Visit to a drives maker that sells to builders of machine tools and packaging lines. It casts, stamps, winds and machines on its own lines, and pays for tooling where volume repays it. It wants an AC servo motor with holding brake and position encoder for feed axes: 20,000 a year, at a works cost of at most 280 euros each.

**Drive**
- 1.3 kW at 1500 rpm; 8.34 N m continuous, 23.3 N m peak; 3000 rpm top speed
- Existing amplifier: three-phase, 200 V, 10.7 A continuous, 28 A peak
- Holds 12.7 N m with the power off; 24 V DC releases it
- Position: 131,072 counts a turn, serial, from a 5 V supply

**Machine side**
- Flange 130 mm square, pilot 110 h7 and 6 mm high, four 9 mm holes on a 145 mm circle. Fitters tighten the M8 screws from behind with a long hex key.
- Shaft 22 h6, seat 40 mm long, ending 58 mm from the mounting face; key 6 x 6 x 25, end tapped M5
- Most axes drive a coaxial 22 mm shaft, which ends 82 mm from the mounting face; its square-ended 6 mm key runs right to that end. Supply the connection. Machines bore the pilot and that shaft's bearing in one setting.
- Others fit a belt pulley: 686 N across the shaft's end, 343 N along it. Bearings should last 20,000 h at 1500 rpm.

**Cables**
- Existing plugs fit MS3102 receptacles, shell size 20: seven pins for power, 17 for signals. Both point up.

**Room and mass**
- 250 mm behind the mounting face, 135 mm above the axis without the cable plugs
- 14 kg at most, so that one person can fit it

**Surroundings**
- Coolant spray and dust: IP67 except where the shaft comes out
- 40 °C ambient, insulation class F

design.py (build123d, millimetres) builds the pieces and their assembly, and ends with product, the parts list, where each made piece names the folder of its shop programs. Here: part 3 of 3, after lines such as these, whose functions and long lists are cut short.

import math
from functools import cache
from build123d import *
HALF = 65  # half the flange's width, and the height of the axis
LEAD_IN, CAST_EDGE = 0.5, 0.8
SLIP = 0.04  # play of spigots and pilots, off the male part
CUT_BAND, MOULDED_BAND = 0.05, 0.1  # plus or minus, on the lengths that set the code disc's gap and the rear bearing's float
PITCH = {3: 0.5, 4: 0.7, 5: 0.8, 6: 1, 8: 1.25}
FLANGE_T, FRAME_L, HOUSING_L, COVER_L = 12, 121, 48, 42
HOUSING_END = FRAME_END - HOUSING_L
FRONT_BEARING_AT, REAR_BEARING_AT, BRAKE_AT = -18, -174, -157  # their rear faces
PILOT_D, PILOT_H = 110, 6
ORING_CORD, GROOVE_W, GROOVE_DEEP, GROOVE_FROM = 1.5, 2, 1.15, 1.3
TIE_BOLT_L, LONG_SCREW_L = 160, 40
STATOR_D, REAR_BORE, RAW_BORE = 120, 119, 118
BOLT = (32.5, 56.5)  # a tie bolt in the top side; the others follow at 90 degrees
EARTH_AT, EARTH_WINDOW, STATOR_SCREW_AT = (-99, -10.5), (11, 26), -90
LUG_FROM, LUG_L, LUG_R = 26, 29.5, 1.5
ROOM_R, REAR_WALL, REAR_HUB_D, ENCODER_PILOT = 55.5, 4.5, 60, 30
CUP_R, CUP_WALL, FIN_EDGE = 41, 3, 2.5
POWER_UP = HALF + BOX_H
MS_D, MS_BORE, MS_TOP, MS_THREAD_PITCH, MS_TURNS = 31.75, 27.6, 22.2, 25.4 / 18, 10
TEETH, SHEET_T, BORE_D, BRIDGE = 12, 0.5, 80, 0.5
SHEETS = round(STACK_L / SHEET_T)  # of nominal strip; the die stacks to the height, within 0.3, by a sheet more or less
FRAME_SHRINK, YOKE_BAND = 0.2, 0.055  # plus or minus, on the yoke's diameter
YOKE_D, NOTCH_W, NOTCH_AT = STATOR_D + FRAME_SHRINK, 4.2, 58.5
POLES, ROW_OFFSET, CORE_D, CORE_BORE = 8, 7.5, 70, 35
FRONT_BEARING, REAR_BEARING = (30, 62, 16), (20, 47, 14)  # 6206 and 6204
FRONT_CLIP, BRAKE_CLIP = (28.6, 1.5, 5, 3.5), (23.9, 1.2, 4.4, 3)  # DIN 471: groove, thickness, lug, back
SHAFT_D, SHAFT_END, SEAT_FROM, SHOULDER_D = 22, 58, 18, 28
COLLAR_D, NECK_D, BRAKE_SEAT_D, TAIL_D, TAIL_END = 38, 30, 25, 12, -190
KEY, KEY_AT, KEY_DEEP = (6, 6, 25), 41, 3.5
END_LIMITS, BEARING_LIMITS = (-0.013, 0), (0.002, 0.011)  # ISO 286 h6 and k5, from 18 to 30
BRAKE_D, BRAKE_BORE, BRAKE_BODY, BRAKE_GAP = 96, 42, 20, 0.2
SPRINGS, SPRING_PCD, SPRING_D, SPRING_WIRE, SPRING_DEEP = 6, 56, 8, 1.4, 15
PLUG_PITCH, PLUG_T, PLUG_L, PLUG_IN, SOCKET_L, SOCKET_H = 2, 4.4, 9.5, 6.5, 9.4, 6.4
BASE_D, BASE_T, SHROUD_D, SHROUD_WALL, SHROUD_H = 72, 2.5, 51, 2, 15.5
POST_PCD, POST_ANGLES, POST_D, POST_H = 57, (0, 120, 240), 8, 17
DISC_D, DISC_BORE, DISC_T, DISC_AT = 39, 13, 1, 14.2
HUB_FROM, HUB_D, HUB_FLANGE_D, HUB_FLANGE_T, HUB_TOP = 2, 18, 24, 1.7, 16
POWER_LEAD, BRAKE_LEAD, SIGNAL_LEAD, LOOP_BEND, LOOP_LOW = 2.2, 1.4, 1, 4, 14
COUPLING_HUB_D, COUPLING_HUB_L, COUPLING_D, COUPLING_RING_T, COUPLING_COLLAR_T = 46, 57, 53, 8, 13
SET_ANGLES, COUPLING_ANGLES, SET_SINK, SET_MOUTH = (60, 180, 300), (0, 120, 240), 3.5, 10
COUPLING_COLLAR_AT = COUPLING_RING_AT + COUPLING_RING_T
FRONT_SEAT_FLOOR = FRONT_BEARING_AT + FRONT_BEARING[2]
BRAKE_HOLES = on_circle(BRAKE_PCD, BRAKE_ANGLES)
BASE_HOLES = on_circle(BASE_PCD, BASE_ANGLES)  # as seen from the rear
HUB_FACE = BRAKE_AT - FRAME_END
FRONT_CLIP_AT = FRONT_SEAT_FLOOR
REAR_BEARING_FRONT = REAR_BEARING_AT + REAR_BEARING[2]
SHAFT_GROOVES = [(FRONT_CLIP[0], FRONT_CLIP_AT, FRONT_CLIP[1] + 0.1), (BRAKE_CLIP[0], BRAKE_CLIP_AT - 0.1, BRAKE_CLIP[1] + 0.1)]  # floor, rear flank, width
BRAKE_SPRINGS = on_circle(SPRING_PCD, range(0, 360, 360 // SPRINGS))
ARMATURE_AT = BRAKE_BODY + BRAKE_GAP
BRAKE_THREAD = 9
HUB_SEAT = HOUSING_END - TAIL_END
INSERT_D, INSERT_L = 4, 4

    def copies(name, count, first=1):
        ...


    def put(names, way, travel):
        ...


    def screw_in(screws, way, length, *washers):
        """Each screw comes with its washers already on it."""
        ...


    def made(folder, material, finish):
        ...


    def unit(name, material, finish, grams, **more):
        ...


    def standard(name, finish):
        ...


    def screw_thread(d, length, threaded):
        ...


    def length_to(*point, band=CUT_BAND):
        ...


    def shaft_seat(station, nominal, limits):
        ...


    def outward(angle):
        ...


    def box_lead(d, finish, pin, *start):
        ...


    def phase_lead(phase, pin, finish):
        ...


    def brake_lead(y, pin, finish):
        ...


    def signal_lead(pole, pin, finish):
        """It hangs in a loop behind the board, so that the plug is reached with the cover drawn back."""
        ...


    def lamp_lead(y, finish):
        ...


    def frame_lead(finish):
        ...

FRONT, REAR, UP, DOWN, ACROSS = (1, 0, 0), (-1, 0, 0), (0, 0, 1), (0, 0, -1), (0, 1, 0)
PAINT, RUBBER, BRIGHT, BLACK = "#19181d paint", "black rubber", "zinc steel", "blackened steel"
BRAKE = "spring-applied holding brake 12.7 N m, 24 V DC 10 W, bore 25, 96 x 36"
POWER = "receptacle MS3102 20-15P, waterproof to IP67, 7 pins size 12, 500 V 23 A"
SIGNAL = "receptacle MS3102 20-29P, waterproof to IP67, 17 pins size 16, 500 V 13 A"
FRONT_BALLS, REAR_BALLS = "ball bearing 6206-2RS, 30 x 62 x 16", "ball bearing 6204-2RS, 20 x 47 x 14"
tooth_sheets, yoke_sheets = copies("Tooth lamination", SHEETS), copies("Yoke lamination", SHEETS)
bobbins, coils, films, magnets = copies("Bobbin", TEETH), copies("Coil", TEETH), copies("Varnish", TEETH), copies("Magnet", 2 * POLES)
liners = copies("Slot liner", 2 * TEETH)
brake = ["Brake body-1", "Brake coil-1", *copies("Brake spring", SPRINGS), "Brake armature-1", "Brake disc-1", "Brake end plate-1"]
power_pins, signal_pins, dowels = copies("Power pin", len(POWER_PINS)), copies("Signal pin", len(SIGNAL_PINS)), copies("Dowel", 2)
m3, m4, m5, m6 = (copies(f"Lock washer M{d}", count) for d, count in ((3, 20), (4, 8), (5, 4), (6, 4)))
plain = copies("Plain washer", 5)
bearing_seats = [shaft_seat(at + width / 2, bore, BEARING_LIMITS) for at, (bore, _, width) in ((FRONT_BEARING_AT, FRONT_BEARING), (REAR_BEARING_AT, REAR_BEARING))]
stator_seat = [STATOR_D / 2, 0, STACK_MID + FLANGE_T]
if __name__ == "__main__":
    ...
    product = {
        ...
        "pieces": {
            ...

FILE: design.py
            "Bearing sleeve": made("bearing_sleeve", "steel C45", "steel"),
            "Encoder base": made("encoder_base", "PPS-GF40", "dark grey plastic"),
            "Disc hub": made("disc_hub", "aluminium 6061-T6", "aluminium"),
            "Encoder board": made("encoder_board", "FR4", "green plastic"),
            "Coupling hub": made("coupling_hub", "aluminium 6061-T6", "#d6c84e anodised aluminium"),
            "Coupling ring": made("coupling_ring", "aluminium 6061-T6", "aluminium"),
            "Coupling collar": made("coupling_collar", "aluminium 6061-T6", "aluminium"),
            "Coil": unit("enamelled copper wire 1.2 mm, class F, 23 turns", "copper", "copper", 45),
            "Varnish": unit("impregnating resin, unsaturated polyester, class F", "polyester resin", "#b5762a plastic", 0.3),
            "Magnet": unit("NdFeB arc magnet N42SH, 27 x 34.8 x 4.2, nickel plated", "neodymium magnet", "nickel", 24.3),
            "Magnet band": unit("glass banding tape with epoxy, 3 layers", "glass fibre and epoxy", "#cdbf86 plastic", 31),
            "Front bearing inner ring": unit(FRONT_BALLS, "bearing steel 100Cr6", "steel", 65),
            "Front bearing outer ring": unit(FRONT_BALLS, "bearing steel 100Cr6", "steel", 135),
            "Rear bearing inner ring": unit(REAR_BALLS, "bearing steel 100Cr6", "steel", 32),
            "Rear bearing outer ring": unit(REAR_BALLS, "bearing steel 100Cr6", "steel", 74),
            "Wave washer": unit("wave spring washer for bearing 6204, 46.6 x 39.2 x 0.6, 90 N", "spring steel", "bright steel", 2.3, flexible=True),
            "Shim": unit("shim ring 37 x 47 x 0.5, steel, DIN 988", "spring steel", "bright steel", 2.6),
            "Front circlip": unit("shaft circlip DIN 471 30 x 1.5, groove 28.6 x 1.6", "spring steel", BLACK, 3.2),
            "Brake circlip": unit("shaft circlip DIN 471 25 x 1.2, groove 23.9 x 1.3", "spring steel", BLACK, 1.9),
            "Shaft key": unit("parallel key DIN6885 A 6 x 6 x 25, steel C45", "steel C45", "bright steel", 6.7),
            "Brake key": unit("parallel key DIN6885 A 8 x 7 x 20, steel C45", "steel C45", "bright steel", 8),
            "Brake body": unit(BRAKE, "mild steel S235", BRIGHT, 720,
                               threads=[{"male": False, "d": 4, "pitch": PITCH[4], "from": [x, y, 0], "to": [x, y, BRAKE_THREAD]} for x, y in BRAKE_HOLES]),
            "Brake coil": unit(BRAKE, "copper", "copper", 120),
            "Brake spring": unit(BRAKE, "spring steel", BLACK, 2),
            "Brake armature": unit(BRAKE, "mild steel S235", "steel", 221),
            "Brake disc": unit(BRAKE, "friction lining", "#5a4634 plastic", 45),
            "Brake end plate": unit(BRAKE, "mild steel S235", "steel", 171),
            "Brake hub": unit("hexagon hub for the holding brake, 35 across flats x 22, bore 25, keyway 8", "steel C45", BLACK, 94),
            "Brake dowel": standard("ISO2338 5x12", "steel"),
            "Brake plug": unit("latching crimp plug Molex DuraClik ISL 560123, 2 poles, 3 A, 125 C", "PBT-GF30", "white plastic", 0.3),
            "Code disc": unit("glass code disc for iC-PD3948, 39 x 13 x 1, 2048 lines, index and one sine a turn", "glass", "chrome", 2.7),
            "Encoder lamp": unit("point-source LED 3 mm with collimating lens, red, 20 mA", "epoxy", "clear", 0.1),
            "Board socket": unit("surface-mount board socket Molex DuraClik 502352, 5 poles, 3 A, 125 C", "PA9T", "#e9902f plastic", 0.7),
            "Encoder plug": unit("latching crimp plug Molex DuraClik ISL 560123, 5 poles, 3 A, 125 C", "PBT-GF30", "white plastic", 0.6),
            "Post insert": standard("INSERT M3x4", "brass"),
            "Power receptacle": unit(POWER, "aluminium", "#2b2b2e paint", 20),
            "Power insert": unit(POWER, "PBT-GF30 V0", "black plastic", 10),
            "Power pin": unit(POWER, "brass", "silver", 1.2),
            "Encoder receptacle": unit(SIGNAL, "aluminium", "#3b3c2e paint", 20),
            "Signal insert": unit(SIGNAL, "PBT-GF30 V0", "black plastic", 10),
            "Signal pin": unit(SIGNAL, "brass", "silver", 0.5),
            "Earth lug": unit("bare ring terminal 1.5 to 2.5 mm2, M4", "copper, tinned", "tin", 1.2),
            "Solder tag": unit("solder tag M3, 3.2 x 7 x 0.5, with bent tail, tinned brass", "brass", "tin", 0.2),
            "Earth washer": standard("ISO7089 M4", BRIGHT),
            "Earth screw": standard("ISO7045 M4x8", BRIGHT),
            "Front O-ring": standard("ORING 117x1.5", RUBBER),
            "Rear O-ring": standard("ORING 116x1.5", RUBBER),
            "Tie bolt": unit("long socket cap screw DIN 912 M6 x 160, class 8.8", "bolt steel 23MnB4", BLACK, 38, threads=[screw_thread(6, TIE_BOLT_L, 24)]),
            "Retainer screw": standard("ISO4762 M4x12", BLACK),
            "Brake screw": standard("ISO4762 M4x25", BLACK),
            "Base screw": standard("ISO4762 M3x8", BLACK),
            "Disc screw": standard("ISO4762 M4x16", BRIGHT),
            "Board screw": standard("ISO7045 M3x8", BRIGHT),
            "Cover screw": standard("ISO7380 M4x12", BLACK),  # with thread locker
            "Foot screw": standard("ISO7045 M3x10", BRIGHT),
            "Long screw": unit("long pan head screw DIN 7985 M3 x 40, zinc plated", "cold-heading steel C10C", BRIGHT, 2.1, threads=[screw_thread(3, LONG_SCREW_L, 25)]),
            "Receptacle screw": standard("ISO7045 M3x8", BRIGHT),
            "Lid screw": standard("ISO7045 M3x8", BRIGHT),
            "Plain washer": standard("ISO7089 M3", BRIGHT),
            "Lock washer M3": unit("spring lock washer M3, DIN 7980, square section, 3.1 x 5.6 x 1", "spring steel", BRIGHT, 0.13),
            "Lock washer M4": unit("spring lock washer M4, DIN 7980, square section, 4.1 x 7 x 1.2", "spring steel", BRIGHT, 0.24),
            "Lock washer M5": unit("spring lock washer M5, DIN 7980, square section, 5.1 x 8.8 x 1.6", "spring steel", BLACK, 0.5),
            "Lock washer M6": unit("spring lock washer M6, DIN 7980, square section, 6.1 x 9.9 x 1.6", "spring steel", BLACK, 0.6),
            "Dowel": standard("ISO2338 4x20", "steel"),
            "Shaft end screw": standard("ISO4762 M5x25", BLACK),
            "Collar screw": standard("ISO4762 M5x25", BLACK),
            "Set screw": standard("ISO4026 M8x12", BLACK),  # with thread locker
            "Stator screw": standard("ISO4026 M4x6", BLACK),  # with thread locker
        },
        "bodies": {
            "stator": ["Frame-1"],
            "rotor": ["Shaft-1", "Rotor core-1", *magnets, "Magnet band-1", "Balance ring-1", "Balance ring-2", "Front bearing inner ring-1", "Rear bearing inner ring-1",
                      "Front circlip-1", "Brake circlip-1", "Shaft key-1", "Brake key-1", "Brake hub-1", "Disc hub-1", "Code disc-1", "Disc screw-1", m4[4],
                      "Coupling hub-1", "Coupling ring-1", "Coupling collar-1", "Shaft end screw-1", *copies("Collar screw", 3), *copies("Set screw", 3), *dowels, *m5,
                      "Brake disc-1"],  # the disc also floats 0.1 along its hub when the brake lifts
            "armature": ["Brake armature-1"],
        },
        "joins": [
            *[[a, b, "glue"] for stack in (tooth_sheets, yoke_sheets) for a, b in zip(stack, stack[1:])],
            *[[sheet, "Frame-1", "press"] for sheet in yoke_sheets],
            *[[tooth_sheets[end], yoke_sheets[end], "press"] for end in (0, -1)],
            *[[name, tooth_sheets[SHEETS // 2], "glue"] for name in films],  # and to all the other sheets of its tooth
            *[[a, b, "glue"] for a, b in zip(bobbins, films)],
            *[[a, b, "linked"] for a, b in zip(coils, bobbins)],
            *[[name, bobbins[k // 2], "glue"] for k, name in enumerate(liners)],
            *[[name, "Link board-1", "solder"] for name in coils],
            *[[name, "Shaft-1", "press"] for name in ("Rotor core-1", "Balance ring-1", "Balance ring-2", "Front bearing inner ring-1", "Rear bearing inner ring-1", "Shaft key-1", "Brake key-1")],
            *[[name, other, "glue"] for name in magnets for other in ("Rotor core-1", "Magnet band-1")],
            ["Front circlip-1", "Shaft-1", "snap"], ["Brake circlip-1", "Shaft-1", "snap"],
            ["Code disc-1", "Disc hub-1", "glue"], ["Encoder lamp-1", "Encoder base-1", "glue"], ["Label-1", "Frame-1", "glue"],
            *[[name, "Coupling hub-1", "press"] for name in dowels],
            ["Bearing sleeve-1", "Rear housing-1", "press"], ["Brake dowel-1", "Rear housing-1", "press"],
            *[[name, "Encoder base-1", "press"] for name in copies("Post insert", 3)],  # knurled, and melted in
            ["Power insert-1", "Power receptacle-1", "press"], *[[name, "Power insert-1", "press"] for name in power_pins],
            ["Signal insert-1", "Encoder receptacle-1", "press"], *[[name, "Signal insert-1", "press"] for name in signal_pins],
            ["Board socket-1", "Encoder board-1", "solder"],
            ["Encoder plug-1", "Board socket-1", "press"], ["Brake plug-1", "Brake body-1", "press"],
        ],
        "joints": [
            {"name": "shaft", "type": "hinge", "on": "stator", "moves": "rotor", "at": [0, 0, HALF], "axis": list(FRONT), "after": {"brake": BRAKE_GAP}},
            {"name": "brake", "type": "slide", "on": "stator", "moves": "armature", "at": [BRAKE_AT + ARMATURE_AT, 0, HALF], "axis": list(REAR), "range": [0, BRAKE_GAP]},
        ],
        "stops": [{"joint": "brake", "at": 0, "between": ["Brake armature-1", "Brake disc-1"]}, {"joint": "brake", "at": BRAKE_GAP, "between": ["Brake armature-1", "Brake body-1"]}],
        "springs": [{"copy": name, "from": ["stator", [BRAKE_AT + BRAKE_BODY - SPRING_DEEP, y, HALF + up]], "to": ["armature", [BRAKE_AT + ARMATURE_AT, y, HALF + up]]}
                    for name, (y, up) in zip(copies("Brake spring", SPRINGS), BRAKE_SPRINGS)],
        # 92 turns a phase on teeth that carry 1.23 mWb give, with magnets at 90 C, 9.4 N m at the rated 10.7 A and 23.6 N m at the 28 A peak;
        # at 3000 rpm they raise 175 V, under the amplifier's 200
        "drives": [{"joint": "shaft", "by": ["Coil-1", "Magnet-1"], "rated": 8.34, "peak": 23.3, "speed": 18000, "brake": True}],
        "tools": [{"on": "Shaft-1", "at": [SHAFT_END, 0, HALF], "payload_kg": 70}],
        # Supply rails, all from the amplifier's cabinet, which holds the fuses and the overload trip, and whose stop button opens the contactor and the brake's relay:
        #   200 V three-phase PWM, 10.7 A rated, 28 A peak: power pins A (U), B (V), C (W), leads of 1.5 mm2, link board, 12 coils in star
        #   protective earth: power pin D, lead of 1.5 mm2, lug and screw in the frame; the other housings meet the frame bare metal on metal
        #   24 V DC, 0.42 A: power pins E, F, leads of 0.5 mm2, brake plug, brake coil; without it the springs hold the shaft
        #   5 V DC, 0.1 A: signal pins H (+) and G (0 V), encoder plug, encoder board, and two leads on to the lamp
        #   RS-485 position data: signal pins C, D
        #   frame ground, for the cable's screen: signal pin J, encoder plug, encoder board, and a lead on to the solder tag, whose screw goes into the rear housing
        "cables": [
            phase_lead("U", "A", "red plastic"), phase_lead("V", "B", "white plastic"), phase_lead("W", "C", "blue plastic"),
            box_lead(POWER_LEAD, "green plastic", "D", (EARTH_AT[0], EARTH_AT[1] + 12, HALF + 2.1, ACROSS), (EARTH_AT[0], EARTH_AT[1] + 14, HALF + 2.1, ACROSS)),
            brake_lead(PLUG_PITCH / 2, "E", "yellow plastic"), brake_lead(-PLUG_PITCH / 2, "F", "yellow plastic"),
            signal_lead(1, "G", "black plastic"), signal_lead(2, "H", "red plastic"), signal_lead(3, "J", "green plastic"), signal_lead(4, "D", "white plastic"), signal_lead(5, "C", "blue plastic"),
            lamp_lead(1.25, "black plastic"), lamp_lead(-1.25, "red plastic"), frame_lead("grey plastic"),
        ],
        "order": [
            {"put": ["Frame-1"]},
            {"group": "yoke", "steps": [{"put": yoke_sheets[:1]}, *[put(sheet, FRONT, 2) for sheet in yoke_sheets[1:]]]},
            *[{"group": f"wound bobbin {k + 1}", "steps": [
                {"put": [bobbins[k]]}, {"put": [coils[k]], "in_place": "wound"},
                *[put(liners[2 * k + side], outward(360 / TEETH * k + 180 * side), 10) for side in (0, 1)]]} for k in range(TEETH)],
            {"group": "wound stator", "steps": [
                {"put": tooth_sheets[:1]}, *[put(sheet, FRONT, 2) for sheet in tooth_sheets[1:]],
                *[put(f"@wound bobbin {k + 1}", outward(90 + 360 / TEETH * k), 15) for k in range(TEETH)],
                put("@yoke", FRONT, 85), put("Link board-1", REAR, 10),
                {"put": films, "in_place": "poured"}]},  # dipped for 30 minutes, and baked for 3 hours at 140 C
            put("@wound stator", FRONT, 110), put("Stator screw-1", UP, 10),
            # the front bearing is locked in the flange on the bench, and then pressed onto the shaft by its inner ring
            {"group": "flange", "steps": [
                {"put": ["Front flange-1"]}, put(["Front bearing inner ring-1", "Front bearing outer ring-1"], REAR, 25), put("Bearing retainer-1", REAR, 10),
                *screw_in(copies("Retainer screw", 3), REAR, 12, m4[5:]), put("Front O-ring-1", REAR, 15)]},
            {"group": "rotor", "steps": [
                {"put": ["Shaft-1"]}, put("Balance ring-1", REAR, 165), put("Rotor core-1", REAR, 165),
                *[put(name, outward(360 / POLES * k + k // POLES * ROW_OFFSET), 10) for k, name in enumerate(magnets)],
                {"put": ["Magnet band-1"], "in_place": "wound"}, put("Balance ring-2", REAR, 95),
                put("Brake key-1", UP, 10), put("Brake hub-1", REAR, 75), put("Brake circlip-1", REAR, 50),
                put("@flange", FRONT, 95), put("Front circlip-1", FRONT, 65)]},
            put("@rotor", FRONT, 190),

            # So are the rear bearing and the brake in the housing. The hub finds the brake's disc first; then a sleeve through the rear wall presses the inner ring on.
            {"group": "housing", "steps": [
                {"put": ["Rear housing-1"]}, put("Bearing sleeve-1", FRONT, 55),  # shrunk in; once cold, its bore is honed to the drawn size, H6, and washed
                put("Brake dowel-1", FRONT, 45), put("Shim-1", FRONT, 55), put("Wave washer-1", FRONT, 55),
                put(["Rear bearing inner ring-1", "Rear bearing outer ring-1"], FRONT, 55), put(brake, FRONT, 40),
                *screw_in(copies("Brake screw", 3), REAR, 25, m4[:3]), put("Rear O-ring-1", FRONT, 15)]},
            put("@housing", REAR, 75), *screw_in(copies("Tie bolt", 4), REAR, TIE_BOLT_L, m6),
            put("Box gasket-1", UP, 15), put("Earth lug-1", UP, 10), *screw_in(["Earth screw-1"], UP, 8, m4[3:4], ["Earth washer-1"]),
            put("Connector box-1", UP, 15), *screw_in(copies("Foot screw", 2), UP, 10, m3[:2]),
            put("Receptacle gasket-1", UP, 10), put(["Power receptacle-1", "Power insert-1", *power_pins], UP, 20),
            *screw_in(copies("Long screw", 2), UP, LONG_SCREW_L, m3[2:4]), *screw_in(copies("Receptacle screw", 2), UP, 8, m3[4:6]),
            {"put": ["Brake plug-1"], "path": [[PLUG_IN + 0.5, 0, 0], [0, 0, 25]]},  # through the hatch
            put("Lid gasket-1", UP, 45), put("Lid-1", UP, 45), *screw_in(copies("Lid screw", 4), UP, 8, m3[10:14]),
            {"group": "encoder base", "steps": [{"put": ["Encoder base-1"]}, put(copies("Post insert", 3), REAR, 10), put("Encoder lamp-1", FRONT, 20)]},
            put("@encoder base", REAR, 20), *screw_in(copies("Base screw", 3), REAR, 8, m3[14:17], ["Solder tag-1", *plain[:2]]),
            put("Disc hub-1", REAR, 20), *screw_in(["Disc screw-1"], REAR, 16, m4[4:5]),
            put("Code disc-1", REAR, 15),  # at any angle to the magnets; its tracks are centred within 0.01 as the shaft turns, and its glue is then cured by UV light
            {"group": "board", "steps": [{"put": ["Encoder board-1"]}, put("Board socket-1", REAR, 10)]},
            put("@board", REAR, 10), *screw_in(copies("Board screw", 3), REAR, 8, m3[17:], plain[2:]),
            {"group": "cover", "steps": [
                {"put": ["Encoder cover-1"]}, put("Receptacle gasket-2", UP, 10), put(["Encoder receptacle-1", "Signal insert-1", *signal_pins], UP, 20),
                *screw_in(copies("Receptacle screw", 6, 3), UP, 8, m3[6:10]), put("Cover gasket-1", FRONT, 10)]},
            put("Encoder plug-1", UP, 10), put("@cover", REAR, 30), put(copies("Cover screw", 4), REAR, 55),
            # Commutation is set with the motor shut: the brake is lifted, direct current from U to V and W pulls the rotor onto a pole,
            # and the encoder's controller is told over its data pair to store that angle as its zero.
            put("Label-1", UP, 10), put("Shaft key-1", UP, 10),
            {"group": "hub", "steps": [{"put": ["Coupling hub-1"]}, put(dowels, FRONT, 10)]},
            put("@hub", FRONT, 45), put("Coupling ring-1", FRONT, 25), *screw_in(["Shaft end screw-1"], FRONT, 25, m5[:1]),
            {"group": "collar", "steps": [{"put": ["Coupling collar-1"]}, *[put(name, outward(a), 20) for name, a in zip(copies("Set screw", 3), SET_ANGLES)]]},
            put("@collar", FRONT, 10), *screw_in(copies("Collar screw", 3), FRONT, 25, m5[1:]),
        ],
        "show": [{"move": {"brake": BRAKE_GAP}, "seconds": 0.3}, {"move": {"shaft": 1080}, "seconds": 2.6}, {"move": {"shaft": 900}, "seconds": 0.8},
                 {"move": {"shaft": 720}, "seconds": 0.8}, {"move": {"shaft": 0}, "seconds": 1.4}, {"move": {"brake": 0}, "seconds": 0.3}],
        "tolerances": {
            "Shaft": {
                "datums": [[COLLAR_D / 2 - 2, 0, FRONT_BEARING_AT]],
                "features": [shaft_seat(KEY_AT, SHAFT_D, END_LIMITS), *bearing_seats, length_to((FRONT_CLIP[0] + FRONT_BEARING[0]) / 4, 0, FRONT_CLIP_AT + SHAFT_GROOVES[0][2]),
                             length_to(REAR_BEARING[0] / 2 + 1, 0, REAR_BEARING_FRONT), length_to(TAIL_D / 2 - 2, 0, TAIL_END)]},
            "Front flange": {
                "datums": [[HALF - 2, 0, -FLANGE_T], [FRONT_BEARING[1] / 2, 0, FRONT_SEAT_FLOOR - 2]],
                "features": [{"at": [PILOT_D / 2, 0, PILOT_H / 2], "size": "h7"}, length_to(FRONT_BEARING[1] / 2 - 2, 0, FRONT_SEAT_FLOOR)]},
            "Frame": {
                "datums": [[0, HALF - 2, 0], stator_seat, [*BOLT, -FRAME_L / 2]],
                "features": [{"at": stator_seat, "size": "H6"}, length_to(0, HALF - 2, -FRAME_L)]},
            "Yoke lamination": {"features": [{"at": [YOKE_D / 2, 0, SHEET_T / 2], "size": [-YOKE_BAND, YOKE_BAND]}]},
            "Rear housing": {
                "datums": [[HALF - 2, 0, 0], [(REAR_BORE - SLIP) / 2, 0, GROOVE_FROM + GROOVE_W + LEAD_IN], [*BOLT, -LUG_L / 2]],
                "features": [length_to(CUP_R, 0, -HOUSING_L), length_to(REAR_HUB_D / 2 - 2, 0, HUB_FACE)]},
            "Encoder base": {
                "datums": [[0, BASE_D / 2 - 2, 0], [0, ENCODER_PILOT / 2, -1], [*BASE_HOLES[1], BASE_T / 2]],
                "features": [length_to(POST_PCD / 2, INSERT_D / 2 + 1, POST_H, band=MOULDED_BAND)]},
            "Disc hub": {
                "datums": [[TAIL_D / 2 - 2, 0, HUB_SEAT], [TAIL_D / 2, 0, HUB_SEAT - 2]],
                "features": [length_to(HUB_FLANGE_D / 2 - 2, 0, DISC_AT)]},
        },
        "stands": False,
        "mounted": ["Front flange-1"],
        "spec": {
            "size": [COUPLING_COLLAR_AT + COUPLING_COLLAR_T - HOUSING_END + COVER_L, 2 * HALF, HALF + POWER_UP + MS_TOP],
            "grams": 12000 + 330,  # the motor with its brake, and an estimate for the coupling
            "volts": 200, "watts": 1300,  # at the shaft; some 150 W of losses leave through the ribs and the flange
            "ip": 67,  # except at the shaft, which has no seal of its own
            "mates": [["Front flange-1", "PCD 145"]],
            "loads": [{"on": "Shaft-1", "newtons": 686, "way": list(DOWN), "at": [SHAFT_END, 0, HALF]},
                      {"on": "Shaft-1", "newtons": 343, "way": list(REAR), "at": [SHAFT_END, 0, HALF]}, {"joint": "shaft", "newton_metres": 23.3}],
        },
    }
